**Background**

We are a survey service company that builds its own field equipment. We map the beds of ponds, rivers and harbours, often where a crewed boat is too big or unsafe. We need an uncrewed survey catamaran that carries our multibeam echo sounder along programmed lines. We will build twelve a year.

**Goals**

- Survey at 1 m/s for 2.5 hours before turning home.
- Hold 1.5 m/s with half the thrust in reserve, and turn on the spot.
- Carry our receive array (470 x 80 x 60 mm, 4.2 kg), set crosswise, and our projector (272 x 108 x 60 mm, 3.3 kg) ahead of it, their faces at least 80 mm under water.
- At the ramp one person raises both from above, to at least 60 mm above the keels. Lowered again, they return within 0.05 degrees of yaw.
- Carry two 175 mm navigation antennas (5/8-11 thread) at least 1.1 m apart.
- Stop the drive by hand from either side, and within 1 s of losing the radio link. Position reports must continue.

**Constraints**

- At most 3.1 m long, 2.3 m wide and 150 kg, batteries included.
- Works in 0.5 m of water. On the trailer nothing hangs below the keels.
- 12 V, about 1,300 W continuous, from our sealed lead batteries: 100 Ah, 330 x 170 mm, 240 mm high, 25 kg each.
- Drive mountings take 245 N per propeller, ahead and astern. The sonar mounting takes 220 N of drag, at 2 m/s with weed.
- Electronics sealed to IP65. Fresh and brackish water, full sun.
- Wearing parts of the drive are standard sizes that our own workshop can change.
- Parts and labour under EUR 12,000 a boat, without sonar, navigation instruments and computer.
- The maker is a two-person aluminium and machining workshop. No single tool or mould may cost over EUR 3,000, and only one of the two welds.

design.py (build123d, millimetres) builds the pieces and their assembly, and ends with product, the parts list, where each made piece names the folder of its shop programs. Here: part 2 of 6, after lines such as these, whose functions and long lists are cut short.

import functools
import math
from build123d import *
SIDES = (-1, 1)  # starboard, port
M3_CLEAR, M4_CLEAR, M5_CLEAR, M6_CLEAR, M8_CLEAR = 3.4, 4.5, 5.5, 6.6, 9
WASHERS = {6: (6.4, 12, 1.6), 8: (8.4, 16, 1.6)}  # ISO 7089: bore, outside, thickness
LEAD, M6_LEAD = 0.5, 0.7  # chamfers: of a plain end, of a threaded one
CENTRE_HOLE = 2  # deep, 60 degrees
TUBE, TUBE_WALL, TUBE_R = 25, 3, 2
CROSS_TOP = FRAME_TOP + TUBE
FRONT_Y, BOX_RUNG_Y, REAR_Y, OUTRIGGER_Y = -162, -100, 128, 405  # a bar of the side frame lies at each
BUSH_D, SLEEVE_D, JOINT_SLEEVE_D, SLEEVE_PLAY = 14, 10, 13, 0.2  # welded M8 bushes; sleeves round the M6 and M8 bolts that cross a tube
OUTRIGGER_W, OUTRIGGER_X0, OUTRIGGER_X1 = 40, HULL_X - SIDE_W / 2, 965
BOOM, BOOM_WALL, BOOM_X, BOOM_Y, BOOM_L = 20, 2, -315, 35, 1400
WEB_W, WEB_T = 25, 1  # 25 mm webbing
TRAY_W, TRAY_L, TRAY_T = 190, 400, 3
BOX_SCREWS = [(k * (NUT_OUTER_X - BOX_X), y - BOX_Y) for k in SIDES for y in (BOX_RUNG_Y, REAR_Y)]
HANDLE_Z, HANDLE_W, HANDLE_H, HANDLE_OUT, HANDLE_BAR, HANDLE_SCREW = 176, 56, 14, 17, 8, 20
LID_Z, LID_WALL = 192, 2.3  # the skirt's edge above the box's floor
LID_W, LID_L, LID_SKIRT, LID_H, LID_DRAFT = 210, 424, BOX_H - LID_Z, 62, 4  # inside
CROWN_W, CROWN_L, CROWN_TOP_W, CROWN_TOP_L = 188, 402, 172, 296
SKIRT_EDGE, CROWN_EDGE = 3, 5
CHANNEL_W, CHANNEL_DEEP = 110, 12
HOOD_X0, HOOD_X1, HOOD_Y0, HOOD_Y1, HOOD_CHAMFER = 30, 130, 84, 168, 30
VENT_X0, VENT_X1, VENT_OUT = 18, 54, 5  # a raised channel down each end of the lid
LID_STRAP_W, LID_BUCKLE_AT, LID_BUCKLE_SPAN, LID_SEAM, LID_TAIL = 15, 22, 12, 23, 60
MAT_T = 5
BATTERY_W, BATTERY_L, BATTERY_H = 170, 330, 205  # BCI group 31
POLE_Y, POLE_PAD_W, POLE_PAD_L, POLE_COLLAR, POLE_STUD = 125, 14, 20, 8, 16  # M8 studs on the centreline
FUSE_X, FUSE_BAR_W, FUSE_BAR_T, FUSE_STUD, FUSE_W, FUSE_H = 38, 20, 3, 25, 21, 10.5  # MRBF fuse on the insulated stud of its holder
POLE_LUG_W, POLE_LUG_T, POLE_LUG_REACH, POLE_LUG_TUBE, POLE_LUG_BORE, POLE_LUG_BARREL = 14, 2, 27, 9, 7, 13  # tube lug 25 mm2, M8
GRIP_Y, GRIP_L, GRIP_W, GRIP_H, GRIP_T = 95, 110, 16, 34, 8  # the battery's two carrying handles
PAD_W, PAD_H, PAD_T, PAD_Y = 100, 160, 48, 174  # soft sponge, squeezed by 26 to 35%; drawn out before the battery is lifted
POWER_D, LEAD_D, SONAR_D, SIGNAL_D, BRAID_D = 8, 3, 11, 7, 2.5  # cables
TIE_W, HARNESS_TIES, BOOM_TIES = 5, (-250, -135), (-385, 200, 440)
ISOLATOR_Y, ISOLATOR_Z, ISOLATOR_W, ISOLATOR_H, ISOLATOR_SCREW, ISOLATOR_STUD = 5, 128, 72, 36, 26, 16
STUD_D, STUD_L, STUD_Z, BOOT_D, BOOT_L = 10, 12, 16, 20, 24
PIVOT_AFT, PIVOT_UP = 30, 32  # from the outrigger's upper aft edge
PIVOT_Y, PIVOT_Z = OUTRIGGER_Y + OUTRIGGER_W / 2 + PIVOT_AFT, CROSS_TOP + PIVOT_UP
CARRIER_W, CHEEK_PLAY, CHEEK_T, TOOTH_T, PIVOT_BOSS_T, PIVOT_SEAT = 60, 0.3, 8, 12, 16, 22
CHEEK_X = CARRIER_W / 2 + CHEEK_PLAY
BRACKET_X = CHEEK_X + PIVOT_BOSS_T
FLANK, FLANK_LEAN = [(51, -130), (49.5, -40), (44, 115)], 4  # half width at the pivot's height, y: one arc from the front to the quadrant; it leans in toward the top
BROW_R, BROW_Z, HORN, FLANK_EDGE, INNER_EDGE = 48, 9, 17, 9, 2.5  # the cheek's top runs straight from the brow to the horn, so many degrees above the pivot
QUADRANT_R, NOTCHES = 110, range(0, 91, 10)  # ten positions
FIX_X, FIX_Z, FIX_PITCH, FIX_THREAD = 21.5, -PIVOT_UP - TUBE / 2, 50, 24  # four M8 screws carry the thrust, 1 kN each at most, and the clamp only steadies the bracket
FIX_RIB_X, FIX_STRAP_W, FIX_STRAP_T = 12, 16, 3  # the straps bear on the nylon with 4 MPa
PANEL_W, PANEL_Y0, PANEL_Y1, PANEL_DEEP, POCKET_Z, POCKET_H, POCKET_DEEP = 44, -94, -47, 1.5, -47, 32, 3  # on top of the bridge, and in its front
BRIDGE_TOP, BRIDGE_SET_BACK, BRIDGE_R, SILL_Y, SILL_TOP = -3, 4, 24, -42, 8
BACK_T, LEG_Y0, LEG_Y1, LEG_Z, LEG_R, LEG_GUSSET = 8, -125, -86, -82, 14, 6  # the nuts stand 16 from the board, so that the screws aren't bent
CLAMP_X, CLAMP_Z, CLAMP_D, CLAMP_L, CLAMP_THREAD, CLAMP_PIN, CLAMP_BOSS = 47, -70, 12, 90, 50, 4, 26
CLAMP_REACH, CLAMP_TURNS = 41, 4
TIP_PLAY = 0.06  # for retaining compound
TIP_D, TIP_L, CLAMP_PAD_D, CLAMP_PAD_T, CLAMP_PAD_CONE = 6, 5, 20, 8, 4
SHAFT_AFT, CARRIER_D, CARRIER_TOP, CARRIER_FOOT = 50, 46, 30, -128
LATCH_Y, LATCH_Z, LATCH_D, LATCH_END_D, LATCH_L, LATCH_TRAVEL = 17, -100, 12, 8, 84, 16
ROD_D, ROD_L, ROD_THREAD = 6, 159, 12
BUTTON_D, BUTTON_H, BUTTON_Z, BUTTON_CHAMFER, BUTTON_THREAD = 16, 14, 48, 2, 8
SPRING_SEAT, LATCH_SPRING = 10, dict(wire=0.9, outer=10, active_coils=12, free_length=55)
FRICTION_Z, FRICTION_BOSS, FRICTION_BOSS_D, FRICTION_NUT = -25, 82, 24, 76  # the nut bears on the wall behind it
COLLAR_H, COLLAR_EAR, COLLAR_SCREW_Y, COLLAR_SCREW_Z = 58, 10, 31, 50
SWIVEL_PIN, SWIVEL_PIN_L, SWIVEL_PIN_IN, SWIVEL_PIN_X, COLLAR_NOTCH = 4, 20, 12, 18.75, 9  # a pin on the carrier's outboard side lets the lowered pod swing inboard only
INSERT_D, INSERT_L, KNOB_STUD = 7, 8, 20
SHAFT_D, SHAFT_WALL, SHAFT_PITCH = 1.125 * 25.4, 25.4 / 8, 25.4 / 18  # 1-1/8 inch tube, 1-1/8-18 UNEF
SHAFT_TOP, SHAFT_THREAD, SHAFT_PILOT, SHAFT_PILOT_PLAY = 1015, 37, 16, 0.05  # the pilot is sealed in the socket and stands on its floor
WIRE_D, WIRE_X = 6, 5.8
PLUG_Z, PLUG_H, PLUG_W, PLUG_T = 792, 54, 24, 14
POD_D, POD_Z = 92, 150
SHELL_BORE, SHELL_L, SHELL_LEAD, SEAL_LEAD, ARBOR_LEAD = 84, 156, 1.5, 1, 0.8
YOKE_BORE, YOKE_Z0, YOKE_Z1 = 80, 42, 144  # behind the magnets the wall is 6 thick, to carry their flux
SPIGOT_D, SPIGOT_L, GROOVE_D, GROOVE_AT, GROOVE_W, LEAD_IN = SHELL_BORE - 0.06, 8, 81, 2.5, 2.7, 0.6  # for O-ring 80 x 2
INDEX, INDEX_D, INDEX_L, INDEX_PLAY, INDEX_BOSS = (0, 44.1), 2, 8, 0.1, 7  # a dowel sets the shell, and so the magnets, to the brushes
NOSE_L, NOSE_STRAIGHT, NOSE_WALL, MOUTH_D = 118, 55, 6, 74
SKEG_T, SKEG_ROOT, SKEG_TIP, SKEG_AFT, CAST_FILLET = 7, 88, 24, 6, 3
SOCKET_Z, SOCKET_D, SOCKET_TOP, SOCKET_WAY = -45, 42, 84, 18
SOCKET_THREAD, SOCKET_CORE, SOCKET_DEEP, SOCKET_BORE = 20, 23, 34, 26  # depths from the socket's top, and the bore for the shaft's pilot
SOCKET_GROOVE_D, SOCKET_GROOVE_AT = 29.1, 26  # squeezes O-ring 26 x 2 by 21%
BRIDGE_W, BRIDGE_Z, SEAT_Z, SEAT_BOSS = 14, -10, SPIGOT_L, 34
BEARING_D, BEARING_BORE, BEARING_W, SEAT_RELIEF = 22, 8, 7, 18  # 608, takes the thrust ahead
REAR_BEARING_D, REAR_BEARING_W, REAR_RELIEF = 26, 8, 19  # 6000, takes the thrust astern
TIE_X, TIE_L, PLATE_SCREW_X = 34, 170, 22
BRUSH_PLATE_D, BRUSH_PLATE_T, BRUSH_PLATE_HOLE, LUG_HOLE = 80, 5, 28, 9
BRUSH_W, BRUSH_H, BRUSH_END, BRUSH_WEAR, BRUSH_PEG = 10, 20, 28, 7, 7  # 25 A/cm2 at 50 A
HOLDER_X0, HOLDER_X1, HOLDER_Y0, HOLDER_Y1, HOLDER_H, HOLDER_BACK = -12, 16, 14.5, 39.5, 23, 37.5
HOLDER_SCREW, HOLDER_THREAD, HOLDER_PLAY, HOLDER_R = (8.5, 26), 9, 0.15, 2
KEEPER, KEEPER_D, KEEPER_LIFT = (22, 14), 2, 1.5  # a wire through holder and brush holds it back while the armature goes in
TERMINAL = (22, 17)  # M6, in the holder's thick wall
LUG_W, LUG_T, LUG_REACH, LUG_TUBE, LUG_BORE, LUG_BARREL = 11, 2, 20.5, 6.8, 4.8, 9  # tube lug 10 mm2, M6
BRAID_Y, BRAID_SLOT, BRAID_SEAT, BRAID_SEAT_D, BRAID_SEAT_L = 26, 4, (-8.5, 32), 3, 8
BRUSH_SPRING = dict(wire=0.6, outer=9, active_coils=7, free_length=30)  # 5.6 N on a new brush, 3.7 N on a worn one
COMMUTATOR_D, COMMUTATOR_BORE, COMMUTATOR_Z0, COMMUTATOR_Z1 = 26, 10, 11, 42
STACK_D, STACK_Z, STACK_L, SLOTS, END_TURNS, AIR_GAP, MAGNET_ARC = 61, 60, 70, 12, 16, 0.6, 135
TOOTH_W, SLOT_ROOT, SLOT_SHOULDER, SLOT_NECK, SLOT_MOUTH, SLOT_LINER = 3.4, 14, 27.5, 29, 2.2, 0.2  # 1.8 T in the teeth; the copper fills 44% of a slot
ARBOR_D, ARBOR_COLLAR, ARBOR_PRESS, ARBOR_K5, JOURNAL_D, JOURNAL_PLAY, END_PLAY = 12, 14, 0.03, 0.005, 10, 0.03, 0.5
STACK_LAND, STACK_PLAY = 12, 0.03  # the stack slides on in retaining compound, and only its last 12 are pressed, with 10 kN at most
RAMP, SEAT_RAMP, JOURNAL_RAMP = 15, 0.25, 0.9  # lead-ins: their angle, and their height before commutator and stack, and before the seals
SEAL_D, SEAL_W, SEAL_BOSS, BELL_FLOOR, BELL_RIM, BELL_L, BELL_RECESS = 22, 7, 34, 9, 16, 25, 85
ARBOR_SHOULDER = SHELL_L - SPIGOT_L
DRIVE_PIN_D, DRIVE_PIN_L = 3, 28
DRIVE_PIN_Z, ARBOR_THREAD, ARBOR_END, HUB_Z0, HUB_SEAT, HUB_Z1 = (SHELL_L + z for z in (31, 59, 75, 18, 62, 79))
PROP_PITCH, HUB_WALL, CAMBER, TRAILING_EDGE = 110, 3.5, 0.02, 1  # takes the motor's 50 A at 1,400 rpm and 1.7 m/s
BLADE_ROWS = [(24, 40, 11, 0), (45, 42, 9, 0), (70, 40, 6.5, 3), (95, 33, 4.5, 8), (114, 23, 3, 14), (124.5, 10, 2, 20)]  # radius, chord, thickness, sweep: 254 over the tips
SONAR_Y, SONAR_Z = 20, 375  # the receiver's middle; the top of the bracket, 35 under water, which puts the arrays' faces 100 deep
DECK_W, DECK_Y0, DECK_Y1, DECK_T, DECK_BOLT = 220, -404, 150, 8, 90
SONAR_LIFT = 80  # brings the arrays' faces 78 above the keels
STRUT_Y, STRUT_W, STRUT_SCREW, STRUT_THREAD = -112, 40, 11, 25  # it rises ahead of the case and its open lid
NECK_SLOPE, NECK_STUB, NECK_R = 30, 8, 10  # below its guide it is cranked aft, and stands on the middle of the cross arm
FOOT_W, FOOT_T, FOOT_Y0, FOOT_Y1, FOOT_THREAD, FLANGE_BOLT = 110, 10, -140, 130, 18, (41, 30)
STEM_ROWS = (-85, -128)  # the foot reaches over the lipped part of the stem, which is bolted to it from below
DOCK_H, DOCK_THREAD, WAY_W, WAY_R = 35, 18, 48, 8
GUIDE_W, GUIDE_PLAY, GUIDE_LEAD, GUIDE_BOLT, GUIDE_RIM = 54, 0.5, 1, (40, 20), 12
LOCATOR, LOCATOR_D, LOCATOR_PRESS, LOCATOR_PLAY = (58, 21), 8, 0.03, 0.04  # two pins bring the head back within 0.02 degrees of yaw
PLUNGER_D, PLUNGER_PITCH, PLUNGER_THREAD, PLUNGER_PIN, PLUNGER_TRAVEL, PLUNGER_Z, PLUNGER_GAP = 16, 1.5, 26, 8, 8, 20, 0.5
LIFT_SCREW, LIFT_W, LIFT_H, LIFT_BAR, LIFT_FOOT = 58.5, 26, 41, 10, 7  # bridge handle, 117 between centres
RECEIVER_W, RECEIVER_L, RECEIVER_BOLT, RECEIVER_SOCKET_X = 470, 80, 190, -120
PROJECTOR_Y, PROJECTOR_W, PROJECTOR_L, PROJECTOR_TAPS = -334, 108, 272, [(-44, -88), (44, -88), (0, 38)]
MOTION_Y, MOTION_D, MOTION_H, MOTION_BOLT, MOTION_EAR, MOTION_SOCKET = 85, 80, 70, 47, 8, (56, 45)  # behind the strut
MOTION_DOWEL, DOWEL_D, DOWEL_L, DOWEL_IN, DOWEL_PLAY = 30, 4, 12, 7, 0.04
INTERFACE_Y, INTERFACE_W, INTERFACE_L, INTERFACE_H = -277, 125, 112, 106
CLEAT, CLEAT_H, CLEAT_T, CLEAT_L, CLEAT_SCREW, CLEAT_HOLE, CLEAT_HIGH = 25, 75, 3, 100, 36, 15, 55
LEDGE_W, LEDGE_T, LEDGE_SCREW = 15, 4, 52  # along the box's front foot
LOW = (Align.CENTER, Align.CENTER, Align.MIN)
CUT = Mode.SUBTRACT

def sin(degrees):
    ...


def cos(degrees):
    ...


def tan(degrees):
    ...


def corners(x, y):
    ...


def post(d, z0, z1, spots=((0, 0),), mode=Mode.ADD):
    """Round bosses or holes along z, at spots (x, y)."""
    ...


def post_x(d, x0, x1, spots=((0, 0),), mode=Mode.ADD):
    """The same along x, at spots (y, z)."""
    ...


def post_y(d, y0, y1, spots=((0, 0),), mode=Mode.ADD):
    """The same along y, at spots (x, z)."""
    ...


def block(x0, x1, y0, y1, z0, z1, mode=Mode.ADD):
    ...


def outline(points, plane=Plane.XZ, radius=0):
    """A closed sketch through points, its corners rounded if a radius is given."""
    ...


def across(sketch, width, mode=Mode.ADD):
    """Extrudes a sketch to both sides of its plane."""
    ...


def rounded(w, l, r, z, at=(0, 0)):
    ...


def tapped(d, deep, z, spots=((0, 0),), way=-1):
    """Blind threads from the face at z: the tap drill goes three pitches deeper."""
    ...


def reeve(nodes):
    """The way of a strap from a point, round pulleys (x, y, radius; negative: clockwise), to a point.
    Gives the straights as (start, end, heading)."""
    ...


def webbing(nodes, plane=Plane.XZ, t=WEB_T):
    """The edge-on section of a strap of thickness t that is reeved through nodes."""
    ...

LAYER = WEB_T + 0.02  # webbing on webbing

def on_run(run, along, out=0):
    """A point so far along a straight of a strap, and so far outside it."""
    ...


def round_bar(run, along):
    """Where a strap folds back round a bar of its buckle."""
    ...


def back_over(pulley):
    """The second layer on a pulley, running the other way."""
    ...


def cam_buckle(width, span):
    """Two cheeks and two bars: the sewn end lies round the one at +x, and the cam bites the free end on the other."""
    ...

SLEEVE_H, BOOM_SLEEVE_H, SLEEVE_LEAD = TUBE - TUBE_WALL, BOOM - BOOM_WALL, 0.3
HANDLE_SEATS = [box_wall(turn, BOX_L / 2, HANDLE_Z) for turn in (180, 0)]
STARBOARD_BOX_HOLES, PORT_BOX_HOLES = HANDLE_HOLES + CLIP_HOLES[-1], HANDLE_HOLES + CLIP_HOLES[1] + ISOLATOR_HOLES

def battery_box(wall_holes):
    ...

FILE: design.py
def make_port_battery_box():
    return battery_box(PORT_BOX_HOLES)


def make_battery_tray():
    with BuildPart() as tray:
        extrude(rounded(TRAY_W, TRAY_L, 10, 0), amount=TRAY_T)
        post(M6_CLEAR, 0, TRAY_T, BOX_SCREWS, CUT)
    return tray.part


MAT_HOLE = 15


def make_battery_mat():
    with BuildPart() as mat:
        extrude(rounded(BATTERY_W, BATTERY_L + 50, 8, 0), amount=MAT_T)
        post(MAT_HOLE, 0, MAT_T, BOX_SCREWS, CUT)
    return mat.part


def make_battery_pad():
    with BuildPart() as pad:
        Box(PAD_W, PAD_T, PAD_H, align=LOW)
    return pad.part


def lump(front, side, grow):
    """A convex body from its outlines (x, z) and (y, z), every edge rounded, grown outward."""
    with BuildPart() as body:
        for points, plane, mode in ((front, Plane.XZ, Mode.ADD), (side, Plane.YZ, Mode.INTERSECT)):
            with BuildSketch(plane) as view:
                make_face(Wire.make_polygon(points).edges())
                if grow:
                    offset(amount=grow, kind=Kind.INTERSECTION)
            across(view.sketch, 2 * LID_L, mode)
        fillet(body.edges(), CROWN_EDGE + grow)
    return body.part


def lid_body(grow, below):
    """The inside of the battery lid, grown outward: skirt, two crowns with a channel between them, and on the +x side two cable hoods and two vents."""
    slope, hidden, low = tan(LID_DRAFT), LID_SKIRT - 16, -25
    lean, fall = (CROWN_W - CROWN_TOP_W) / 2 / (LID_H - LID_SKIRT), (CROWN_L - CROWN_TOP_L) / 2 / (LID_H - LID_SKIRT)
    crown = lambda top, inset: [(k * (CROWN_W / 2 - inset - lean * (z - LID_SKIRT)), z) for k, z in ((-1, hidden), (1, hidden), (1, top), (-1, top))]
    end, channel, hood_top = CROWN_L / 2 + 2 * fall, CHANNEL_W / 2, LID_H + 2
    hood = [(HOOD_X0, low), (HOOD_X1 - slope * low, low), (HOOD_X1 - slope * (hood_top - HOOD_CHAMFER), hood_top - HOOD_CHAMFER), (HOOD_X1 - HOOD_CHAMFER, hood_top), (HOOD_X0 + 8, hood_top)]
    vent_y, vent_knee, vent_top = LID_L / 2 + VENT_OUT, LID_SKIRT + VENT_OUT, LID_H - 2
    vent_front = [(x + j * slope * z, z) for x, j, z in ((VENT_X0, 1, low), (VENT_X1, -1, low), (VENT_X1, -1, vent_top + 1), (VENT_X0, 1, vent_top + 1))]
    vent_side = [(HOOD_Y1 - 40, low), (vent_y - slope * low, low), (vent_y - slope * vent_knee, vent_knee), (HOOD_Y1 + 4, vent_top), (HOOD_Y1 - 40, vent_top)]
    with BuildPart() as lid:
        loft([rounded(LID_W + 2 * (grow - slope * z), LID_L + 2 * (grow - slope * z), 10 + grow, z) for z in (low, LID_SKIRT + grow)])
        fillet(lid.edges().group_by(Axis.Z)[-1], SKIRT_EDGE + grow)
        add(lump(crown(LID_H - CHANNEL_DEEP, 2), [(k * (channel + 10), z) for k, z in ((-1, hidden), (1, hidden), (1, LID_H), (-1, LID_H))], grow))
        for k in SIDES:
            side = [(channel - (LID_H - hidden) / 2, hidden), (end, hidden), (end, LID_SKIRT - 2), (CROWN_TOP_L / 2, LID_H), (channel, LID_H)]
            add(lump(crown(LID_H, 0), [(k * y, z) for y, z in side], grow))
            add(lump(hood, [(k * (y + j * slope * z), z) for y, j, z in ((HOOD_Y0, 1, low), (HOOD_Y1, -1, low), (HOOD_Y1, -1, hood_top + 1), (HOOD_Y0, 1, hood_top + 1))], grow))
            add(lump(vent_front, [(k * y, z) for y, z in vent_side], grow))
        split(bisect_by=Plane.XY.offset(-below), keep=Keep.TOP)
    return lid.part


def make_battery_lid():
    with BuildPart() as lid:
        add(lid_body(LID_WALL, 0))
        add(lid_body(0, 2), mode=CUT)
    return lid.part


def make_box_handle():
    """Two feet and a bar, round which the lid strap is sewn."""
    with BuildPart() as handle:
        for k in SIDES:
            extrude(rounded(HANDLE_W - 2 * HANDLE_SCREW, HANDLE_H, 3, 0, (k * HANDLE_SCREW, 0)), amount=HANDLE_OUT + HANDLE_BAR / 2 + 1)
        fillet(handle.edges().group_by(Axis.Z)[-1], 2)
        post_x(HANDLE_BAR, -HANDLE_SCREW, HANDLE_SCREW, [(0, HANDLE_OUT)])
        post(3.3, 0, 14, [(k * HANDLE_SCREW, 0) for k in SIDES], CUT)  # pilots of 4.2 tapping screws
    return handle.part


HANDLE_BAR_AT = (HANDLE_SEATS[1] * Pos(0, 0, HANDLE_OUT)).position
ON_LID = LID_WALL + WEB_T / 2
SKIRT_PULLEY = (LID_L / 2 - (LID_SKIRT - SKIRT_EDGE) * tan(LID_DRAFT) - SKIRT_EDGE / cos(LID_DRAFT), LID_Z + LID_SKIRT - SKIRT_EDGE, SKIRT_EDGE + ON_LID)
CROWN_SLOPE = math.degrees(math.atan2(LID_H - LID_SKIRT, (CROWN_L - CROWN_TOP_L) / 2))
CROWN_PULLEY = (CROWN_TOP_L / 2 - CROWN_EDGE * tan(CROWN_SLOPE / 2), LID_Z + LID_H - CROWN_EDGE, CROWN_EDGE + ON_LID)
LID_RUN, = reeve([SKIRT_PULLEY, CROWN_PULLEY])
HANDLE_EYE = [(LID_L / 2 + 4, LID_Z + 12), (HANDLE_BAR_AT.Y, HANDLE_BAR_AT.Z, HANDLE_BAR / 2 + WEB_T / 2), SKIRT_PULLEY]
SKIRT_RUN = reeve(HANDLE_EYE)[-1]
far_end = lambda node: (-node[0], *node[1:])
BUCKLE_STRAP_WAY = [*HANDLE_EYE, round_bar(LID_RUN, LID_BUCKLE_AT - LID_BUCKLE_SPAN / 2), back_over(SKIRT_PULLEY), on_run(SKIRT_RUN, math.dist(*SKIRT_RUN[:2]) - LID_SEAM, LAYER)]
LID_STRAP_WAY = [*HANDLE_EYE, CROWN_PULLEY, *map(far_end, (CROWN_PULLEY, round_bar(LID_RUN, LID_BUCKLE_AT + LID_BUCKLE_SPAN / 2), back_over(CROWN_PULLEY))),
                 (LID_TAIL - CROWN_PULLEY[0], LID_Z + LID_H + ON_LID + LAYER)]


def make_lid_strap():
    with BuildPart() as strap:
        across(webbing(LID_STRAP_WAY), LID_STRAP_W)
    return strap.part


def make_buckle_strap():
    with BuildPart() as strap:
        across(webbing(BUCKLE_STRAP_WAY), LID_STRAP_W)
    return strap.part


def make_lid_buckle():
    return cam_buckle(LID_STRAP_W, LID_BUCKLE_SPAN)


def make_battery():
    """The plus pole is the one at -y; in both boxes it points to the bow."""
    with BuildPart() as battery:
        extrude(rounded(BATTERY_W - 4, BATTERY_L, 6, 0), amount=BATTERY_H - 22)
        extrude(rounded(BATTERY_W, BATTERY_L, 6, BATTERY_H - 22), amount=22)  # cover
        poles = [(0, k * POLE_Y) for k in SIDES]
        for pole in poles:
            extrude(rounded(POLE_PAD_W, POLE_PAD_L, 1, BATTERY_H, pole), amount=POLE_COLLAR)
        post(8, BATTERY_H, BATTERY_H + POLE_COLLAR + POLE_STUD, poles)
        post(16, BATTERY_H - 1, BATTERY_H, [(-68, 50 * k - 125) for k in range(6)], CUT)  # valve caps
        for k in SIDES:
            with BuildSketch(Plane.XZ.offset(k * GRIP_Y)) as grip:
                with Locations((0, BATTERY_H)):
                    RectangleRounded(GRIP_L, 2 * GRIP_H, 2 * GRIP_T)
                    RectangleRounded(GRIP_L - 2 * GRIP_T, 2 * (GRIP_H - GRIP_T), GRIP_T, mode=CUT)
            across(grip.sketch, GRIP_W)
    return battery.part


def make_fuse_holder():
    """A bar that is clamped on the plus pole, and carries the fuse on a stud of its own, which is insulated from it."""
    with BuildPart() as holder:
        with BuildSketch():
            with Locations((FUSE_X / 2, 0)):
                SlotCenterToCenter(FUSE_X, FUSE_BAR_W)
            Circle(WASHERS[8][0] / 2, mode=CUT)
        extrude(amount=FUSE_BAR_T)
        post(FUSE_BAR_W - 2, 2 - POLE_COLLAR, 0, [(FUSE_X, 0)])  # the stud's head, in its insulator
        post(8, 0, FUSE_BAR_T + FUSE_STUD, [(FUSE_X, 0)])
    return holder.part


def make_terminal_fuse():
    with BuildPart() as fuse:
        extrude(rounded(FUSE_W, FUSE_W, 2, 0), amount=FUSE_H)
        post(WASHERS[8][0], 0, FUSE_H, mode=CUT)
    return fuse.part


def make_pole_lug():
    with BuildPart() as lug:
        add(tube_lug(8, POLE_LUG_W, POLE_LUG_T, POLE_LUG_REACH, POLE_LUG_TUBE, POLE_LUG_BORE, POLE_LUG_BARREL))
        post(1.6, POLE_LUG_TUBE / 2, POLE_LUG_TUBE, [(POLE_LUG_REACH - POLE_LUG_BARREL + 1.3, 0)], CUT)  # to see that the wire is home
    return lug.part


def make_isolator():
    with BuildPart() as body:
        extrude(rounded(ISOLATOR_W, ISOLATOR_W, 12, 0), amount=ISOLATOR_H - 8, taper=3)
        post(ISOLATOR_W - 8, 0, ISOLATOR_H)
        post(16, 14, ISOLATOR_H, mode=CUT)
        post_y(STUD_D, 0, ISOLATOR_W / 2 + STUD_L, [(k * ISOLATOR_STUD, STUD_Z) for k in SIDES])  # M10 studs, downward
        tapped(4, 9, 0, corners(ISOLATOR_SCREW, ISOLATOR_SCREW), 1)
    return body.part


def make_stud_boot():
    """Covers a stud of the isolator, its nut and its lugs, which aren't drawn"""
    r, bore = BOOT_D / 2, STUD_D / 2 - 0.2
    with BuildPart() as boot:
        revolve(outline([(bore, 0), (r, 0), (r, STUD_L + 3), (bore + 1.5, BOOT_L), (bore, BOOT_L)]), Axis.Z)
    return boot.part


def make_isolator_knob():
    with BuildPart() as knob:
        post(52, 0, 8)
        extrude(rounded(56, 14, 6, 8), amount=16, taper=5)
        post(15.8, 14 - ISOLATOR_H, 0)
    return knob.part


# ---------------------------------------------------------------- Motor bracket

BOARD_FRONT, BACK_Y = -PIVOT_AFT - OUTRIGGER_W, BACK_T - PIVOT_AFT
BACK_FOOT = -math.sqrt(QUADRANT_R**2 - PIVOT_AFT**2)
NUT_FLATS, NUT_H = 18, 10.8  # ISO 4032 M12
FIX_SCREWS, FIX_Y = [(k * FIX_X, FIX_Z - n * FIX_PITCH) for k in SIDES for n in (0, 1)], SLEEVE_H - PIVOT_AFT
THROAT = [(-PIVOT_AFT, BACK_FOOT), (-PIVOT_AFT, -PIVOT_UP), (LEG_Y1, -PIVOT_UP), (LEG_Y1, LEG_Z)]
THROAT_RADII = [(THROAT[1], TUBE_R), (THROAT[2], LEG_GUSSET)]  # the aft corner is as round as the outrigger's


def bracket_cheek():
    """The port one: a rounded arm that is thick at the clamp screw and narrows aft to the notched quadrant, with bays between its ribs."""
    horn = (QUADRANT_R * cos(HORN), QUADRANT_R * sin(HORN))
    with BuildSketch(Plane.YZ.offset(CHEEK_X)) as side:
        with BuildLine():
            Polyline(*THROAT, (LEG_Y0, LEG_Z), (LEG_Y0, BROW_Z), horn)
            ThreePointArc(horn, (QUADRANT_R * cos(45), -QUADRANT_R * sin(45)), THROAT[0])
        make_face()
        for corner, radius in (((LEG_Y0, BROW_Z), BROW_R), ((LEG_Y0, LEG_Z), LEG_R), *THROAT_RADII):
            fillet(side.vertices().sort_by_distance(corner)[0], radius)
    with BuildSketch(Plane.XY.rotated((0, -FLANK_LEAN, 0))) as plan:
        with BuildLine():
            ThreePointArc(*FLANK)
            Polyline(FLANK[-1], (0, FLANK[-1][1]), (0, FLANK[0][1]), FLANK[0])
        make_face()
    with BuildSketch(Plane.YZ.offset(CHEEK_X + TOOTH_T)) as rim:
        Circle(QUADRANT_R + 5)
        Circle(QUADRANT_R - 18, mode=CUT)
        with Locations((0, LATCH_Y)):
            Rectangle(2 * QUADRANT_R, 2 * QUADRANT_R, align=(Align.MIN, Align.MAX), mode=Mode.INTERSECT)
    with BuildSketch(Plane.YZ) as notches:
        with Locations(*[Rot(0, 0, angle) * Pos(LATCH_Y, LATCH_Z - LATCH_TRAVEL / 2) for angle in NOTCHES]):
            SlotCenterToCenter(LATCH_TRAVEL, LATCH_END_D + 0.5, rotation=90)
    bays = [[(-110, -52), (-110, -24), (-88, -2), (-18, 5), (-18, -20), (-97, -20), (-97, -52)],
            [(18, 8), (83, 13), (83, -16), (18, -16)],
            [(6, -23), (81, -23), (72, -44), (60, -58)],
            [(-16, -27), (-2, -27), (54, -64), (30, -79), (0, -84), (-16, -82)]]
    crest = lambda edge: edge.center().Z > BROW_Z + 1 and edge.center().Y < 0 or edge.center().Y < LEG_Y1 - 1
    with BuildPart() as cheek:
        extrude(side.sketch, amount=CARRIER_W, dir=(1, 0, 0))
        across(plan.sketch, 3 * QUADRANT_R, Mode.INTERSECT)
        flank = cheek.faces().filter_by(GeomType.CYLINDER).sort_by(SortBy.AREA)[-1]
        fillet(flank.edges().filter_by(crest), FLANK_EDGE)
        fillet(cheek.faces().sort_by(Axis.X)[0].edges().filter_by(crest), INNER_EDGE)
        for sketch in (rim.sketch, notches.sketch, *(outline(bay, Plane.YZ.offset(CHEEK_X + CHEEK_T), 4) for bay in bays)):
            extrude(sketch, amount=CARRIER_W, dir=(1, 0, 0), mode=CUT)
        post_x(PIVOT_SEAT, BRACKET_X, CARRIER_W, mode=CUT)
        post_y(CLAMP_BOSS, LEG_Y0 - 4, LEG_Y1, [(CLAMP_X, CLAMP_Z)])
        fillet(cheek.edges().group_by(Axis.Y)[0], INNER_EDGE)
    return cheek.part


def make_motor_bracket():
    front, foot = LEG_Y0 + BRIDGE_SET_BACK, LEG_Z + BRIDGE_SET_BACK
    with BuildSketch(Plane.YZ) as bridge:  # over the board; the sill at its aft end stops the carrier when it is tilted right up
        with BuildLine():
            Polyline(*THROAT[:-1], (LEG_Y1, foot), (front, foot), (front, BRIDGE_TOP), (SILL_Y, BRIDGE_TOP), (SILL_Y, SILL_TOP), (-CARRIER_TOP, SILL_TOP),
                     (-CARRIER_TOP, BACK_T - PIVOT_UP), (BACK_Y, BACK_T - PIVOT_UP), (BACK_Y, BACK_FOOT), close=True)
        make_face()
        for corner, radius in (((front, BRIDGE_TOP), BRIDGE_R), ((front, foot), LEG_R - BRIDGE_SET_BACK), ((SILL_Y, SILL_TOP), SILL_TOP), *THROAT_RADII):
            fillet(bridge.vertices().sort_by_distance(corner)[0], radius)
    screws = [(k * CLAMP_X, CLAMP_Z) for k in SIDES]
    with BuildPart() as bracket:
        add(bracket_cheek())
        mirror(about=Plane.YZ)
        across(bridge.sketch, 2 * CHEEK_X)
        for k in SIDES:
            block(k * FIX_RIB_X, k * CHEEK_X, BACK_Y, FIX_Y, BACK_FOOT, BACK_T - PIVOT_UP)
        post_y(JOINT_SLEEVE_D + SLEEVE_PLAY, -PIVOT_AFT, FIX_Y, FIX_SCREWS, CUT)
        extrude(rounded(PANEL_W, PANEL_Y1 - PANEL_Y0, 5, BRIDGE_TOP, (0, (PANEL_Y0 + PANEL_Y1) / 2)), amount=-PANEL_DEEP, mode=CUT)
        with BuildSketch(Plane.XZ.offset(-front)):
            with Locations((0, POCKET_Z)):
                RectangleRounded(PANEL_W, POCKET_H, 8)
        extrude(amount=-POCKET_DEEP, mode=CUT)
        post_y(CLAMP_D + 0.6, LEG_Y0 - 4, LEG_Y1, screws, CUT)
        with BuildSketch(Plane.XZ.offset(-LEG_Y1)):
            with Locations(*screws):
                RegularPolygon((NUT_FLATS + 0.2) / 2, 6, major_radius=False)  # the nut is set in epoxy; clamping pushes it onto the floor
        extrude(amount=NUT_H, mode=CUT)
        post_x(8.4, -BRACKET_X, BRACKET_X, mode=CUT)
    return bracket.part


def make_bracket_strap():
    """Lies on a rib of the bracket and its two sleeves, under the screws' heads."""
    with BuildPart() as strap:
        with BuildSketch():
            SlotCenterToCenter(FIX_PITCH, FIX_STRAP_W, rotation=90)
        extrude(amount=FIX_STRAP_T)
        post(M8_CLEAR, 0, FIX_STRAP_T, [(0, k * FIX_PITCH / 2) for k in SIDES], CUT)
    return strap.part


def make_shaft_carrier():
    """The shaft slides and swivels in its plain bore, and the friction screw holds it."""
    heel = [(BACK_Y, -82), (BACK_Y, -62)]
    with BuildPart() as carrier:
        post(CARRIER_D, CARRIER_FOOT, CARRIER_TOP, [(0, SHAFT_AFT)])
        across(outline([(0, CARRIER_TOP), (SHAFT_AFT, CARRIER_TOP), (SHAFT_AFT, CARRIER_FOOT), (4, CARRIER_FOOT), (4, -104), *heel, (-12, -10), (-12, 6)], Plane.YZ), 22)
        post_x(26, -CARRIER_W / 2, CARRIER_W / 2)
        across(outline([(4, CARRIER_FOOT), (30, CARRIER_FOOT), (30, -86), (4, -86)], Plane.YZ, 4), CARRIER_W)  # guides the latch bar
        post_y(FRICTION_BOSS_D, SHAFT_AFT, FRICTION_BOSS, [(0, FRICTION_Z)])
        post(SHAFT_D + 0.5, CARRIER_FOOT, CARRIER_TOP, [(0, SHAFT_AFT)], CUT)
        with Locations((0, SHAFT_AFT, CARRIER_FOOT)):
            Cone(SHAFT_D / 2 + 1.25, SHAFT_D / 2 + 0.25, 1, align=LOW, mode=CUT)
        post_x(8.4, -CARRIER_W, CARRIER_W, mode=CUT)
        post(SWIVEL_PIN, CARRIER_TOP - SWIVEL_PIN_IN, CARRIER_TOP, [(k * SWIVEL_PIN_X, SHAFT_AFT) for k in SIDES], CUT)  # one is used, so that the carrier fits both sides
        with BuildSketch(Plane.YZ) as slot:
            with Locations((LATCH_Y, LATCH_Z - LATCH_TRAVEL / 2 + 0.5)):
                SlotCenterToCenter(LATCH_TRAVEL + 0.5, LATCH_D + 0.5, rotation=90)
        across(slot.sketch, CARRIER_W, CUT)
        post(ROD_D + 0.6, LATCH_Z, CARRIER_TOP, [(0, LATCH_Y)], CUT)
        post(LATCH_SPRING["outer"] + 1, SPRING_SEAT, CARRIER_TOP, [(0, LATCH_Y)], CUT)
        post_y(M6_CLEAR, SHAFT_AFT, FRICTION_BOSS, [(0, FRICTION_Z)], CUT)
        block(-6, CARRIER_D / 2, FRICTION_NUT - 5.6, FRICTION_NUT, FRICTION_Z - 5.2, FRICTION_Z + 5.2, CUT)  # slot for an ISO 4032 M6 nut
    return carrier.part

def make_depth_collar():
    screw = [(COLLAR_SCREW_Y, COLLAR_SCREW_Z)]
    with BuildPart() as collar:
        post(CARRIER_D, 0, COLLAR_H)
        ear = [(10, COLLAR_SCREW_Z - 16), (COLLAR_SCREW_Y + 8, COLLAR_SCREW_Z - 10), (COLLAR_SCREW_Y + 8, COLLAR_H), (10, COLLAR_H)]  # swings over the latch button
        across(outline(ear, Plane.YZ, 3), 2 * COLLAR_EAR)
        post(SHAFT_D + 0.1, 0, COLLAR_H, mode=CUT)
        block(-CARRIER_D, CARRIER_D, -CARRIER_D, SWIVEL_PIN / 2, 0, COLLAR_NOTCH, CUT)  # way of the swivel pin, half a turn
        block(-1, 1, 0, CARRIER_D, 0, COLLAR_H, CUT)
        post_x(M6_CLEAR, -COLLAR_EAR, COLLAR_EAR, screw, CUT)
        post_x(INSERT_D, COLLAR_EAR - INSERT_L, COLLAR_EAR, screw, CUT)
    return collar.part


def bar_profile(steps, lead=LEAD):
    """Half section of a shaft from steps (diameter, z0, z1), both ends chamfered."""
    points = [p for d, z0, z1 in steps for p in ((d / 2, z0), (d / 2, z1))]
    (r0, z0), (r1, z1) = points[0], points[-1]
    return [(0, z0), (r0 - lead, z0), (r0, z0 + lead), *points[1:-1], (r1, z1 - lead), (r1 - lead, z1), (0, z1)]


LATCH_SHOULDER = CARRIER_W / 2 - LEAD


def make_latch_bar():
    """Its middle runs in the carrier, and its two thin ends drop into the notches."""
    with BuildPart() as bar:
        revolve(outline(bar_profile([(LATCH_END_D, -LATCH_L / 2, -LATCH_SHOULDER), (LATCH_D, -LATCH_SHOULDER, LATCH_SHOULDER), (LATCH_END_D, LATCH_SHOULDER, LATCH_L / 2)])), Axis.Z)
        chamfer(bar.edges().filter_by(GeomType.CIRCLE).group_by(SortBy.RADIUS)[-1], LEAD)
        post_x(ROD_D, -LATCH_D, LATCH_D, mode=CUT)  # M6
    return bar.part


def make_latch_rod():
    with BuildPart() as rod:
        revolve(outline(bar_profile([(ROD_D, 0, ROD_L)], M6_LEAD)), Axis.Z)  # M6 at both ends
    return rod.part


def make_latch_button():
    with BuildPart() as button:
        post(BUTTON_D, 0, BUTTON_H)
        chamfer(button.edges().sort_by(Axis.Z)[-1], BUTTON_CHAMFER)
        tapped(6, BUTTON_THREAD, 0, way=1)
    return button.part


def coil(spring, fitted):
    with BuildPart() as tube:
        post(spring["outer"], 0, fitted)
        post(spring["outer"] - 2 * spring["wire"], 0, fitted, mode=CUT)
    return tube.part


def make_latch_spring():
    return coil(LATCH_SPRING, BUTTON_Z - SPRING_SEAT)


CLAMP_PIN_Z = CLAMP_L - 8
CLAMP_STEPS = [(TIP_D - TIP_PLAY, 0, TIP_L), (CLAMP_D, TIP_L, CLAMP_L)]


def make_clamp_screw():
    with BuildPart() as screw:
        revolve(outline(bar_profile(CLAMP_STEPS)), Axis.Z)  # M12
        post_y(CLAMP_PIN, -10, 10, [(0, CLAMP_PIN_Z)], CUT)
    return screw.part


def make_clamp_pad():
    with BuildPart() as pad:
        r = CLAMP_PAD_D / 2
        revolve(outline([(TIP_D / 2, 0), (r, 0), (r, CLAMP_PAD_T - CLAMP_PAD_CONE), (r - CLAMP_PAD_CONE, CLAMP_PAD_T), (TIP_D / 2, CLAMP_PAD_T)]), Axis.Z)
    return pad.part


def make_clamp_handle():
    with BuildPart() as handle:
        across(outline([(-9, -9), (10, -9), (CLAMP_REACH, 5), (CLAMP_REACH, 17), (CLAMP_REACH - 16, 17), (-9, 12)], radius=4), 16)
        fillet(handle.edges().filter_by(Axis.Y, reverse=True), 3)
        post(20, -9, 10)
        post(CLAMP_D + 0.2, -9, CLAMP_L - CLAMP_PIN_Z + 0.3, mode=CUT)
        post_y(CLAMP_PIN, -12, 12, mode=CUT)
        for k in range(2):  # grip grooves
            block(15 + 7 * k, 18 + 7 * k, -4, 4, 14 + k, 20, CUT)
        post(7, 0, 20, [(CLAMP_REACH - 8, 0)], CUT)
    return handle.part


def make_star_knob():
    with BuildPart() as knob:
        with BuildSketch(Plane.XY.offset(10)) as star:
            Circle(16)
            with PolarLocations(18, 7):
                Circle(4.8, mode=CUT)
            fillet(star.vertices(), 1.9)
        extrude(amount=10)
        post(12, 0, 10)
        post(6, -KNOB_STUD, 0)
    return knob.part


SHAFT_FOOT = POD_Z + SOCKET_TOP - SOCKET_DEEP
SHAFT_L, SHAFT_BORE = SHAFT_TOP - SHAFT_FOOT, SHAFT_D - 2 * SHAFT_WALL
SHAFT_LIFT = PIVOT_Z + CARRIER_FOOT - POD_Z - SOCKET_TOP  # all of the free shaft, until the pod's socket meets the carrier
SWIVEL = 180  # inboard only
PILOT_R = (SOCKET_BORE - SHAFT_PILOT_PLAY) / 2
SHAFT_END = [(PILOT_R - LEAD_IN, 0), (PILOT_R, SHELL_LEAD), (PILOT_R, SHAFT_PILOT), (SHAFT_D / 2, SHAFT_PILOT + 1)]


def make_upright_shaft():
    with BuildPart() as shaft:
        revolve(outline([(SHAFT_BORE / 2, 0), *SHAFT_END, (SHAFT_D / 2, SHAFT_L), (SHAFT_BORE / 2, SHAFT_L)]), Axis.Z)
    return shaft.part


def make_shaft_bung():
    with BuildPart() as bung:
        post(SHAFT_BORE + 2, -14, 0)  # squeezed by a tenth
        post(SHAFT_D, 0, 3)
        post(WIRE_D, -14, 3, [(k * WIRE_X, 0) for k in SIDES], CUT)
    return bung.part


def make_motor_plug():
    with BuildPart() as plug:
        extrude(rounded(PLUG_T, PLUG_W, 3, 0), amount=PLUG_H)
        for z in (8, PLUG_H - 14):  # finger grips
            for k in SIDES:
                block(-3, 3, k * (PLUG_W / 2 - 0.6), k * PLUG_W, z, z + 6, CUT)
    return plug.part


PLUG_X = (SHAFT_D + PLUG_T) / 2


def cable_tie(rounds, head):
    """Drawn tight about rounds (x, y, radius), listed anticlockwise; its head is the rectangle (x0, x1, y0, y1)."""
    with BuildPart() as tie:
        for grow, mode in ((1, Mode.ADD), (0, CUT)):
            grown = [(x, y, r + grow) for x, y, r in rounds]
            with BuildSketch() as band:
                Polygon(*[p for run in reeve([*grown, grown[0]]) for p in run[:2]], align=None)
                for x, y, r in grown:
                    with Locations((x, y)):
                        Circle(r)
            extrude(band.sketch, amount=TIE_W, mode=mode)
        block(*head, 0, TIE_W)
    return tie.part


def make_plug_tie():
    r = SHAFT_D / 2
    return cable_tie([(0, 0, r), *[(PLUG_X + PLUG_T / 2 - 3, k * (PLUG_W / 2 - 3), 3) for k in SIDES]], (-3, 3, r + 0.5, r + 5))


def tube_tie(size, lead):
    """Round a square tube and a lead (distance, radius) on its +y side."""
    c = size / 2 - TUBE_R
    return cable_tie([(-c, -c, TUBE_R), (c, -c, TUBE_R), (c, c, TUBE_R), (0, *lead), (-c, c, TUBE_R)], (-3, 3, -size / 2 - 5, -size / 2 - 0.5))


HARNESS_AHEAD = [TUBE / 2 + (POWER_D + 0.5) * (n + 0.5) for n in range(4)]  # four leads side by side before the rear cross member
BOOM_LEAD = BOOM / 2 + 8  # clears the heads of the boom's bolts


def make_harness_tie():
    return tube_tie(TUBE, (HARNESS_AHEAD[-1], POWER_D / 2))


def make_member_tie():
    return tube_tie(TUBE, (TUBE / 2 - TUBE_R + 0.1, TUBE_R))


def make_boom_tie():
    return tube_tie(BOOM, (BOOM_LEAD, SIGNAL_D / 2))


# ---------------------------------------------------------------- Motor pod

POD_R = POD_D / 2
TIE_HOLES = [(k * TIE_X, 0) for k in SIDES]
PLATE_SCREWS = [(k * PLATE_SCREW_X, 0) for k in SIDES]
SPIGOT = [(SPIGOT_D / 2, 0), (SPIGOT_D / 2, GROOVE_AT), (GROOVE_D / 2, GROOVE_AT), (GROOVE_D / 2, GROOVE_AT + GROOVE_W), (SPIGOT_D / 2, GROOVE_AT + GROOVE_W),
          (SPIGOT_D / 2, SPIGOT_L - LEAD_IN), (SPIGOT_D / 2 - LEAD_IN, SPIGOT_L)]


def bullet(inset, mouth):
    """The nose, from its tip to the points (r, z) of its mouth."""
    r, long = POD_R - inset, NOSE_L - NOSE_STRAIGHT - inset
    with BuildPart() as nose:
        with BuildSketch(Plane.XZ):
            with BuildLine():
                Spline(*[(r * sin(a), -NOSE_STRAIGHT - long * cos(a)) for a in range(0, 91, 15)], tangents=[(1, 0), (0, 1)])
                Polyline((r, -NOSE_STRAIGHT), *mouth, (0, mouth[-1][1]), (0, -NOSE_STRAIGHT - long))
            make_face()
        revolve(axis=Axis.Z)
    return nose.part


def skeg():
    """Thickest along the parting, its edges drafted."""
    points = [(POD_R - 12, -SKEG_AFT), (POD_Z, -SKEG_AFT), (POD_Z, -SKEG_TIP), (POD_R - 16, -SKEG_ROOT)]
    with BuildPart() as fin:
        extrude(outline(points, Plane.YZ), amount=SKEG_T / 2, both=True, taper=20)
    return fin.part


def nose_outside(mouth, socket_top):
    """Nose, skeg and socket, blended into each other, and the boss of the dowel behind the skeg."""
    with BuildPart() as nose:
        add(bullet(0, mouth))
        for branch in (skeg(), Pos(0, -20, SOCKET_Z) * Rot(90, 0, 0) * Cylinder(SOCKET_D / 2, socket_top - 20, align=LOW, mode=Mode.PRIVATE)):
            before = nose.part
            add(branch)
            fillet(new_edges(before, branch, combined=nose.part), CAST_FILLET)
        post(INDEX_BOSS, -INDEX_L, mouth[0][1], [INDEX])
        with Locations((*INDEX, -INDEX_L)):
            Sphere(INDEX_BOSS / 2)
    return nose.part


def nose_room(mouth_to, stock=0):
    """The hollow of the nose bell, with the bridge across its mouth that carries bearing, brush plate and through-bolts."""
    with BuildPart() as room:
        add(bullet(NOSE_WALL, [(POD_R - NOSE_WALL, BRIDGE_Z - 12), (MOUTH_D / 2, BRIDGE_Z - 4), (MOUTH_D / 2, mouth_to)]))
        across(outline([(-BRIDGE_W / 2, BRIDGE_Z), (BRIDGE_W / 2, BRIDGE_Z), (BRIDGE_W / 2, mouth_to + 9), (-BRIDGE_W / 2, mouth_to + 9)], Plane.YZ, 2), POD_D, CUT)
        fillet(room.edges(Select.NEW).filter_by(lambda edge: edge.center().Z < mouth_to - 0.1), 2.5)
        post(SEAT_BOSS, BRIDGE_Z, mouth_to, mode=CUT)
        post(MOUTH_D, SEAT_Z + stock, mouth_to)
    return room.part


def make_nose_bell():
    def socket(d, start, deep):
        post_y(d, start - SOCKET_TOP, deep - SOCKET_TOP, [(0, SOCKET_Z)], CUT)

    with BuildPart() as bell:
        add(nose_outside([(POD_R, 0), *SPIGOT], SOCKET_TOP))
        add(nose_room(SPIGOT_L + 1), mode=CUT)
        socket(SHAFT_D, 0, SOCKET_THREAD)  # 1-1/8-18 UNEF
        socket(SHAFT_D - SHAFT_PITCH, 0, SOCKET_CORE)
        socket(SOCKET_BORE, 0, SOCKET_DEEP)
        socket(SOCKET_GROOVE_D, SOCKET_GROOVE_AT, SOCKET_GROOVE_AT + GROOVE_W)
        socket(SOCKET_WAY, 0, SOCKET_TOP - 30)
        post(BEARING_D, SEAT_Z - BEARING_W, SEAT_Z, mode=CUT)
        post(SEAT_RELIEF, BRIDGE_Z, SEAT_Z, mode=CUT)
        post(5, BRIDGE_Z - 3, SEAT_Z, TIE_HOLES, CUT)
        post(4, BRIDGE_Z, SEAT_Z, PLATE_SCREWS, CUT)
        post(INDEX_D, -INDEX_L / 2, 0, [INDEX], CUT)
    return bell.part


def shell_mouth(end, yoke):
    """The bore (r, z) from an end of the shell in to the thick wall."""
    r, way = SHELL_BORE / 2, 1 if yoke > end else -1
    return [(r + LEAD_IN, end), (r, end + way * SHELL_LEAD), (r, yoke - way * (r - YOKE_BORE / 2)), (YOKE_BORE / 2, yoke)]


def make_magnet_shell():
    with BuildPart() as shell:
        revolve(outline([(POD_R, 0), (POD_R, SHELL_L), *shell_mouth(SHELL_L, YOKE_Z1), *shell_mouth(0, YOKE_Z0)[::-1]]), Axis.Z)
        post(INDEX_D + INDEX_PLAY, 0, INDEX_L / 2 + 1, [INDEX], CUT)
    return shell.part


SEAL_Z = BELL_L - 2 * SEAL_W - 1
REAR_SEAT_Z = REAR_BEARING_W + END_PLAY - SPIGOT_L
REAR_SEAT = [(REAR_BEARING_D / 2 + LEAD, -SPIGOT_L), (REAR_BEARING_D / 2, LEAD - SPIGOT_L), (REAR_BEARING_D / 2, REAR_SEAT_Z), (REAR_RELIEF / 2, REAR_SEAT_Z)]
SEAL_SEAT = [(SEAL_D / 2 + LEAD_IN, BELL_L), (SEAL_D / 2, BELL_L - SEAL_LEAD), (SEAL_D / 2, SEAL_Z), (REAR_RELIEF / 2, SEAL_Z)]


def make_rear_bell():
    with BuildPart() as bell:
        outside = [*[(r, -z) for r, z in SPIGOT[::-1]], (POD_R, 0), (POD_R, BELL_RIM), (SEAL_BOSS / 2, BELL_RIM), (SEAL_BOSS / 2, BELL_L)]
        revolve(outline(SEAL_SEAT + REAR_SEAT[::-1] + outside), Axis.Z)
        with BuildSketch(Plane.XY.offset(BELL_FLOOR)):
            Circle(BELL_RECESS / 2)
            Circle(SEAL_BOSS / 2, mode=CUT)
        extrude(amount=BELL_RIM, mode=CUT)
        post(M5_CLEAR, -SPIGOT_L, BELL_FLOOR, TIE_HOLES, CUT)
    return bell.part


# Nose bearing, commutator, stack and rear bearing each go on up to a shoulder.
LAND_Z = STACK_Z + STACK_L - STACK_LAND
ARBOR_STEPS = [(BEARING_BORE + ARBOR_K5, SEAT_Z - BEARING_W, SEAT_Z), (COMMUTATOR_BORE + ARBOR_PRESS, SEAT_Z, COMMUTATOR_Z1),
               (ARBOR_D - STACK_PLAY, COMMUTATOR_Z1, LAND_Z), (ARBOR_D + ARBOR_PRESS, LAND_Z, STACK_Z + STACK_L),
               (ARBOR_COLLAR, STACK_Z + STACK_L, ARBOR_SHOULDER), (JOURNAL_D + ARBOR_K5, ARBOR_SHOULDER, ARBOR_SHOULDER + REAR_BEARING_W),
               (JOURNAL_D - JOURNAL_PLAY, ARBOR_SHOULDER + REAR_BEARING_W, ARBOR_THREAD), (8, ARBOR_THREAD, ARBOR_END)]


def ramp(seat, high, way=1):
    """The lead-in at the forward end of a seat, or at its aft end, from its small end (r, z) to its large one."""
    r, z = seat[0] / 2, seat[1 if way > 0 else 2]
    return (r - high, z), (r, z + way * high / tan(RAMP))


ARBOR_RAMPS = [ramp(ARBOR_STEPS[1], SEAT_RAMP), ramp(ARBOR_STEPS[2], SEAT_RAMP), ramp(ARBOR_STEPS[3], (ARBOR_PRESS + STACK_PLAY) / 2), ramp(ARBOR_STEPS[6], JOURNAL_RAMP, -1)]


def make_armature_shaft():
    """From cold-drawn bar, 450 MPa at yield: the collar bears 34 kN while the stack is pressed on."""
    with BuildPart() as shaft:
        revolve(outline(bar_profile(ARBOR_STEPS, ARBOR_LEAD)), Axis.Z)
        for small, large in ARBOR_RAMPS:
            revolve(outline([small, large, (ARBOR_COLLAR, large[1]), (ARBOR_COLLAR, small[1])]), Axis.Z, mode=CUT)
        for end, way in ((ARBOR_STEPS[0][1], 1), (ARBOR_END, -1)):
            revolve(outline([(0, end), (CENTRE_HOLE * tan(30), end), (0, end + way * CENTRE_HOLE)]), Axis.Z, mode=CUT)
        post_x(DRIVE_PIN_D, -JOURNAL_D, JOURNAL_D, [(0, DRIVE_PIN_Z)], CUT)
    return shaft.part


def armature_slot(inset):
    """Along x, between two teeth with parallel sides."""
    beside = lambda r: r * tan(180 / SLOTS) - (TOOTH_W / 2 + inset) / cos(180 / SLOTS)
    half = [(SLOT_ROOT + inset, beside(SLOT_ROOT + inset)), (SLOT_SHOULDER - inset, beside(SLOT_SHOULDER - inset)), (SLOT_NECK - inset, SLOT_MOUTH / 2)]
    return outline([(x, -y) for x, y in half] + half[::-1], Plane.XY)


def make_armature_stack():
    with BuildPart() as stack:
        with BuildSketch():
            Circle(STACK_D / 2)
            Circle(ARBOR_D / 2, mode=CUT)
            with PolarLocations(0, SLOTS):
                add(armature_slot(0), mode=CUT)
            with PolarLocations(STACK_D / 2, SLOTS):
                Rectangle(8, SLOT_MOUTH, mode=CUT)
        extrude(amount=STACK_L)
    return stack.part


def make_armature_winding():
    """0.038 ohm cold and 0.056 N m an ampere; at 50 A it loses 135 W, and stays under 135 C."""
    with BuildPart() as winding:
        with BuildSketch():
            with PolarLocations(0, SLOTS):
                add(armature_slot(SLOT_LINER))
        extrude(amount=STACK_L)
        inner, reach, risers = ARBOR_COLLAR / 2 + 1, STACK_D / 2 - 1, COMMUTATOR_Z1 - STACK_Z
        revolve(outline([(r, STACK_L + z) for r, z in ((inner, 0), (reach, 0), (reach, 10), (25, END_TURNS), (11, END_TURNS), (inner, 10))]), Axis.Z)
        revolve(outline([(inner, 0), (reach, 0), (reach, -10), (22, -14), (15, risers), (11, risers), (inner, -10)]), Axis.Z)
    return winding.part


def make_commutator():
    long = COMMUTATOR_Z1 - COMMUTATOR_Z0
    with BuildPart() as commutator:
        post(COMMUTATOR_D, 0, long)
        chamfer(commutator.edges().sort_by(Axis.Z)[0], 1)
        post(COMMUTATOR_D + 6, long - 4, long)  # risers
        post(COMMUTATOR_BORE, 0, long, mode=CUT)
        with PolarLocations(COMMUTATOR_D / 2 + 2, SLOTS):
            Box(6, 0.6, long, align=LOW, mode=CUT)
    return commutator.part


def make_field_magnet():
    with BuildPart() as magnet:
        r0, r1 = STACK_D / 2 + AIR_GAP, YOKE_BORE / 2 - 0.05
        revolve(outline([(r0, -2), (r1, -2), (r1, STACK_L + 2), (r0, STACK_L + 2)]), Axis.Z, MAGNET_ARC)
    return magnet.part


HOLDER_SCREWS = [(k * HOLDER_SCREW[0], HOLDER_SCREW[1]) for k in SIDES]
LUG_X = HOLDER_X1 + LUG_TUBE / 2
BRUSH_PLATE_HOLES = [(M3_CLEAR, [(x, k * y) for x, y in HOLDER_SCREWS for k in SIDES]), (M4_CLEAR, PLATE_SCREWS), (M6_CLEAR, TIE_HOLES),
                     (LUG_HOLE, [(k * LUG_X, k * TERMINAL[0]) for k in SIDES]), (BRUSH_PLATE_HOLE, [(0, 0)])]


def make_brush_plate():
    with BuildPart() as plate:
        post(BRUSH_PLATE_D, 0, BRUSH_PLATE_T)
        for d, spots in BRUSH_PLATE_HOLES:
            post(d, 0, BRUSH_PLATE_T, spots, CUT)
    return plate.part


# The cut corners keep the live holder 2 mm off the shell's bore.
HOLDER_PLAN = [(HOLDER_X1, HOLDER_Y0), (HOLDER_X1, HOLDER_Y1 - 3.5), (6, HOLDER_Y1), (-6, HOLDER_Y1), (HOLDER_X0, HOLDER_Y1 - 2), (HOLDER_X0, HOLDER_Y0)]
BRAID_RUN = (BRAID_Y - BRUSH_WEAR, BRAID_Y + KEEPER_LIFT)  # the slot's inner end stops a worn brush


def make_brush_holder():
    """Open toward the plate, which is the fourth wall of the brush's way. The lead's lug is screwed on its side, and the brush's braid is soldered into its top."""
    with BuildPart() as holder:
        extrude(outline(HOLDER_PLAN, Plane.XY), amount=HOLDER_H)
        extrude(rounded(BRUSH_W + HOLDER_PLAY, HOLDER_BACK, HOLDER_R, 0, (0, HOLDER_BACK / 2)), amount=BRUSH_H + HOLDER_PLAY, mode=CUT)
        with BuildSketch():  # the cutter runs out sideways, so that the spring seats on a flat
            with Locations((0, HOLDER_BACK - HOLDER_R)):
                SlotCenterToCenter(BRUSH_SPRING["outer"], 2 * HOLDER_R)
        extrude(amount=BRUSH_H + HOLDER_PLAY, mode=CUT)
        with BuildSketch():
            with Locations((0, sum(BRAID_RUN) / 2)):
                SlotCenterToCenter(BRAID_RUN[1] - BRAID_RUN[0], BRAID_SLOT, rotation=90)
        extrude(amount=HOLDER_H, mode=CUT)
        post(BRAID_SEAT_D, HOLDER_H - BRAID_SEAT_L, HOLDER_H, [BRAID_SEAT], CUT)
        tapped(3, HOLDER_THREAD, 0, HOLDER_SCREWS, 1)
        post_x(6, 0, HOLDER_X1, [TERMINAL], CUT)
        post_x(KEEPER_D, HOLDER_X0, 0, [(KEEPER[0] + KEEPER_LIFT, KEEPER[1])], CUT)
    return holder.part


def make_carbon_brush():
    with BuildPart() as brush:
        block(-BRUSH_W / 2, BRUSH_W / 2, 10, BRUSH_END, 0, BRUSH_H)
        post(COMMUTATOR_D, 0, BRUSH_H, mode=CUT)
        post_y(BRUSH_PEG, BRUSH_END, BRUSH_END + 2, [(0, BRUSH_H / 2)])  # seat of the spring
        post_x(KEEPER_D, -BRUSH_W, 0, [KEEPER], CUT)
    return brush.part


def make_brush_spring():
    return coil(BRUSH_SPRING, HOLDER_BACK - BRUSH_END)


def make_lead_lug():
    return tube_lug(6, LUG_W, LUG_T, LUG_REACH, LUG_TUBE, LUG_BORE, LUG_BARREL)


def make_shaft_seal():
    """The open side with the garter spring looks along +z, at the water."""
    r, room = JOURNAL_D / 2, (SEAL_D - JOURNAL_D) / 2
    ring = [(0.93, 0), (1, 0.1), (1, 0.9), (0.93, 1), (0.76, 1), (0.72, 0.95), (0.72, 0.28)]
    lip = [(0.3, 0.28), (0.25, 0.42), (0.3, 0.56), (0.3, 0.76), (0.36, 0.8), (0.36, 0.88), (0.3, 0.95), (0.23, 0.95), (-0.01, 0.72), (0.205, 0.28), (0.22, 0)]
    with BuildPart() as seal:
        revolve(outline([(r + a * room, b * SEAL_W) for a, b in ring] + [(r + a * SEAL_W, b * SEAL_W) for a, b in lip]), Axis.Z)
        with Locations((0, 0, 0.66 * SEAL_W)):
            Torus(r + 0.34 * SEAL_W, 0.07 * SEAL_W)
    return seal.part


def blade_section(chord, thick, plane):
    """An aerofoil with its nose toward -x and its cambered back toward +y."""
    half = lambda u: 1.3 * thick * math.sqrt(u) * (1 - u) + u * TRAILING_EDGE / 2
    back, face = [[((u - 0.5) * chord, 4 * CAMBER * chord * u * (1 - u) + k * half(u)) for u in (0.03, 0.12, 0.33, 0.6, 0.8, 1)] for k in (1, -1)]
    with BuildSketch(plane) as section:
        with BuildLine():
            Spline(*back[::-1], (-chord / 2, 0), *face)
            Line(face[-1], back[-1])
        make_face()
    return section.sketch


def blade():
    """Sections along +y, each at the angle that gives the pitch."""
    sections = []
    for r, chord, thick, sweep_back in BLADE_ROWS:
        angle = math.degrees(math.atan(PROP_PITCH / (2 * math.pi * max(r, 40))))
        way = Vector(cos(angle), 0, sin(angle))
        sections.append(blade_section(chord, thick, Plane(Vector(0, r, 24) + way * sweep_back, x_dir=way, z_dir=(0, 1, 0))))
    with BuildPart() as one:
        loft(sections)
    return one.part


def make_propeller():
    """z = 0 is the hub's forward rim."""
    long, pin, seat = HUB_Z1 - HUB_Z0, DRIVE_PIN_Z - HUB_Z0, HUB_SEAT - HUB_Z0
    hub = lambda inset: [(POD_R - 1 - inset, 0), (POD_R - 4 - inset, 18), (33 - inset, 40), (18 - inset, long)]
    with BuildPart() as prop:
        with BuildSketch(Plane.XZ):
            with BuildLine():
                Spline(*hub(0))
                Polyline(hub(0)[-1], (0, long), (0, 0), hub(0)[0])
            make_face()
        revolve(axis=Axis.Z)
        with PolarLocations(0, 2):
            add(blade())
        with BuildPart(mode=Mode.PRIVATE) as hollow:
            revolve(outline([(0, 0), *hub(HUB_WALL + 0.5)[:3], (0, 40)]), Axis.Z)
            post(22, pin - 4, long, mode=CUT)
            for x, y in ((POD_R, 4.5), (2, POD_R)):  # ribs; the wide one takes the drive pin
                block(-x, x, -y, y, pin - 4, long, CUT)
        add(hollow.part, mode=CUT)
        post(JOURNAL_D + 0.2, 0, long, mode=CUT)
        post(24, seat, long, mode=CUT)
        with BuildSketch(Plane.YZ) as slot:
            with Locations((0, pin - 4.1)):
                SlotCenterToCenter(8, DRIVE_PIN_D + 0.2, rotation=90)
        across(slot.sketch, DRIVE_PIN_L + 2, CUT)
    return prop.part


# ---------------------------------------------------------------- Sonar and antennas

FLANGE_BOLTS = corners(*FLANGE_BOLT)
STRUT_SCREWS, GUIDE_BOLTS = corners(STRUT_SCREW, STRUT_SCREW), corners(*GUIDE_BOLT)
CRANK = SONAR_Y - STRUT_Y
FOOT_SCREWS = [(x, CRANK + y) for x, y in STRUT_SCREWS]
LOCATORS = [(k * LOCATOR[0], k * LOCATOR[1]) for k in SIDES]
LIFT_SCREWS = [(k * LIFT_SCREW, 0) for k in SIDES]
DECK_BOLTS = [(k * DECK_BOLT, y) for y in (FRONT_Y, REAR_Y) for k in SIDES]
CLEAT_SCREWS = [(k * (INTERFACE_W / 2 + CLEAT_HOLE), INTERFACE_Y + j * CLEAT_SCREW) for k in SIDES for j in SIDES]
LEDGE_Y = INTERFACE_Y - (INTERFACE_L + LEDGE_W) / 2
LEDGE_SCREWS = [(k * LEDGE_SCREW, LEDGE_Y) for k in SIDES]
DECK_CORNERS = [(k * (DECK_W / 2 - 10), DECK_Y0 + 16) for k in SIDES]
RECEIVER_BOLTS = corners(RECEIVER_BOLT, FLANGE_BOLT[1])
PROJECTOR_BOLTS = [(x, PROJECTOR_Y + y) for x, y in PROJECTOR_TAPS]
MOTION_BOLTS, MOTION_DOWELS = [(k * MOTION_BOLT, 0) for k in SIDES], [(0, k * MOTION_DOWEL) for k in SIDES]
FOOT_TAPS, FOOT_DOWELS = ([(x, MOTION_Y + y) for x, y in points] for points in (MOTION_BOLTS, MOTION_DOWELS))
STEM_BOLTS = [(k * FLANGE_BOLT[0], y) for y in STEM_ROWS for k in SIDES]
TEE_HOLES = FLANGE_BOLTS + RECEIVER_BOLTS + PROJECTOR_BOLTS + STEM_BOLTS
DECK_TOP, FOOT_TOP = CROSS_TOP + DECK_T, SONAR_Z + FOOT_T
DOCK_TOP = DECK_TOP + DOCK_H
STRUT_L = DOCK_TOP - FOOT_TOP
neck_under = lambda y: NECK_STUB + (CRANK - STRUT_W / 2 - y) * tan(NECK_SLOPE)  # heights above the foot, y from the strut's axis
neck_top = lambda y: neck_under(y) + STRUT_W / cos(NECK_SLOPE)
GUIDE_L = CROSS_TOP - FOOT_TOP - SONAR_LIFT - neck_top(GUIDE_W / 2)
INDEX_HOLES = [(0, DECK_TOP + PLUNGER_Z - FOOT_TOP - lift) for lift in (0, SONAR_LIFT)]
DOCK_AFT = STRUT_W / 2 + PLUNGER_GAP + PLUNGER_THREAD
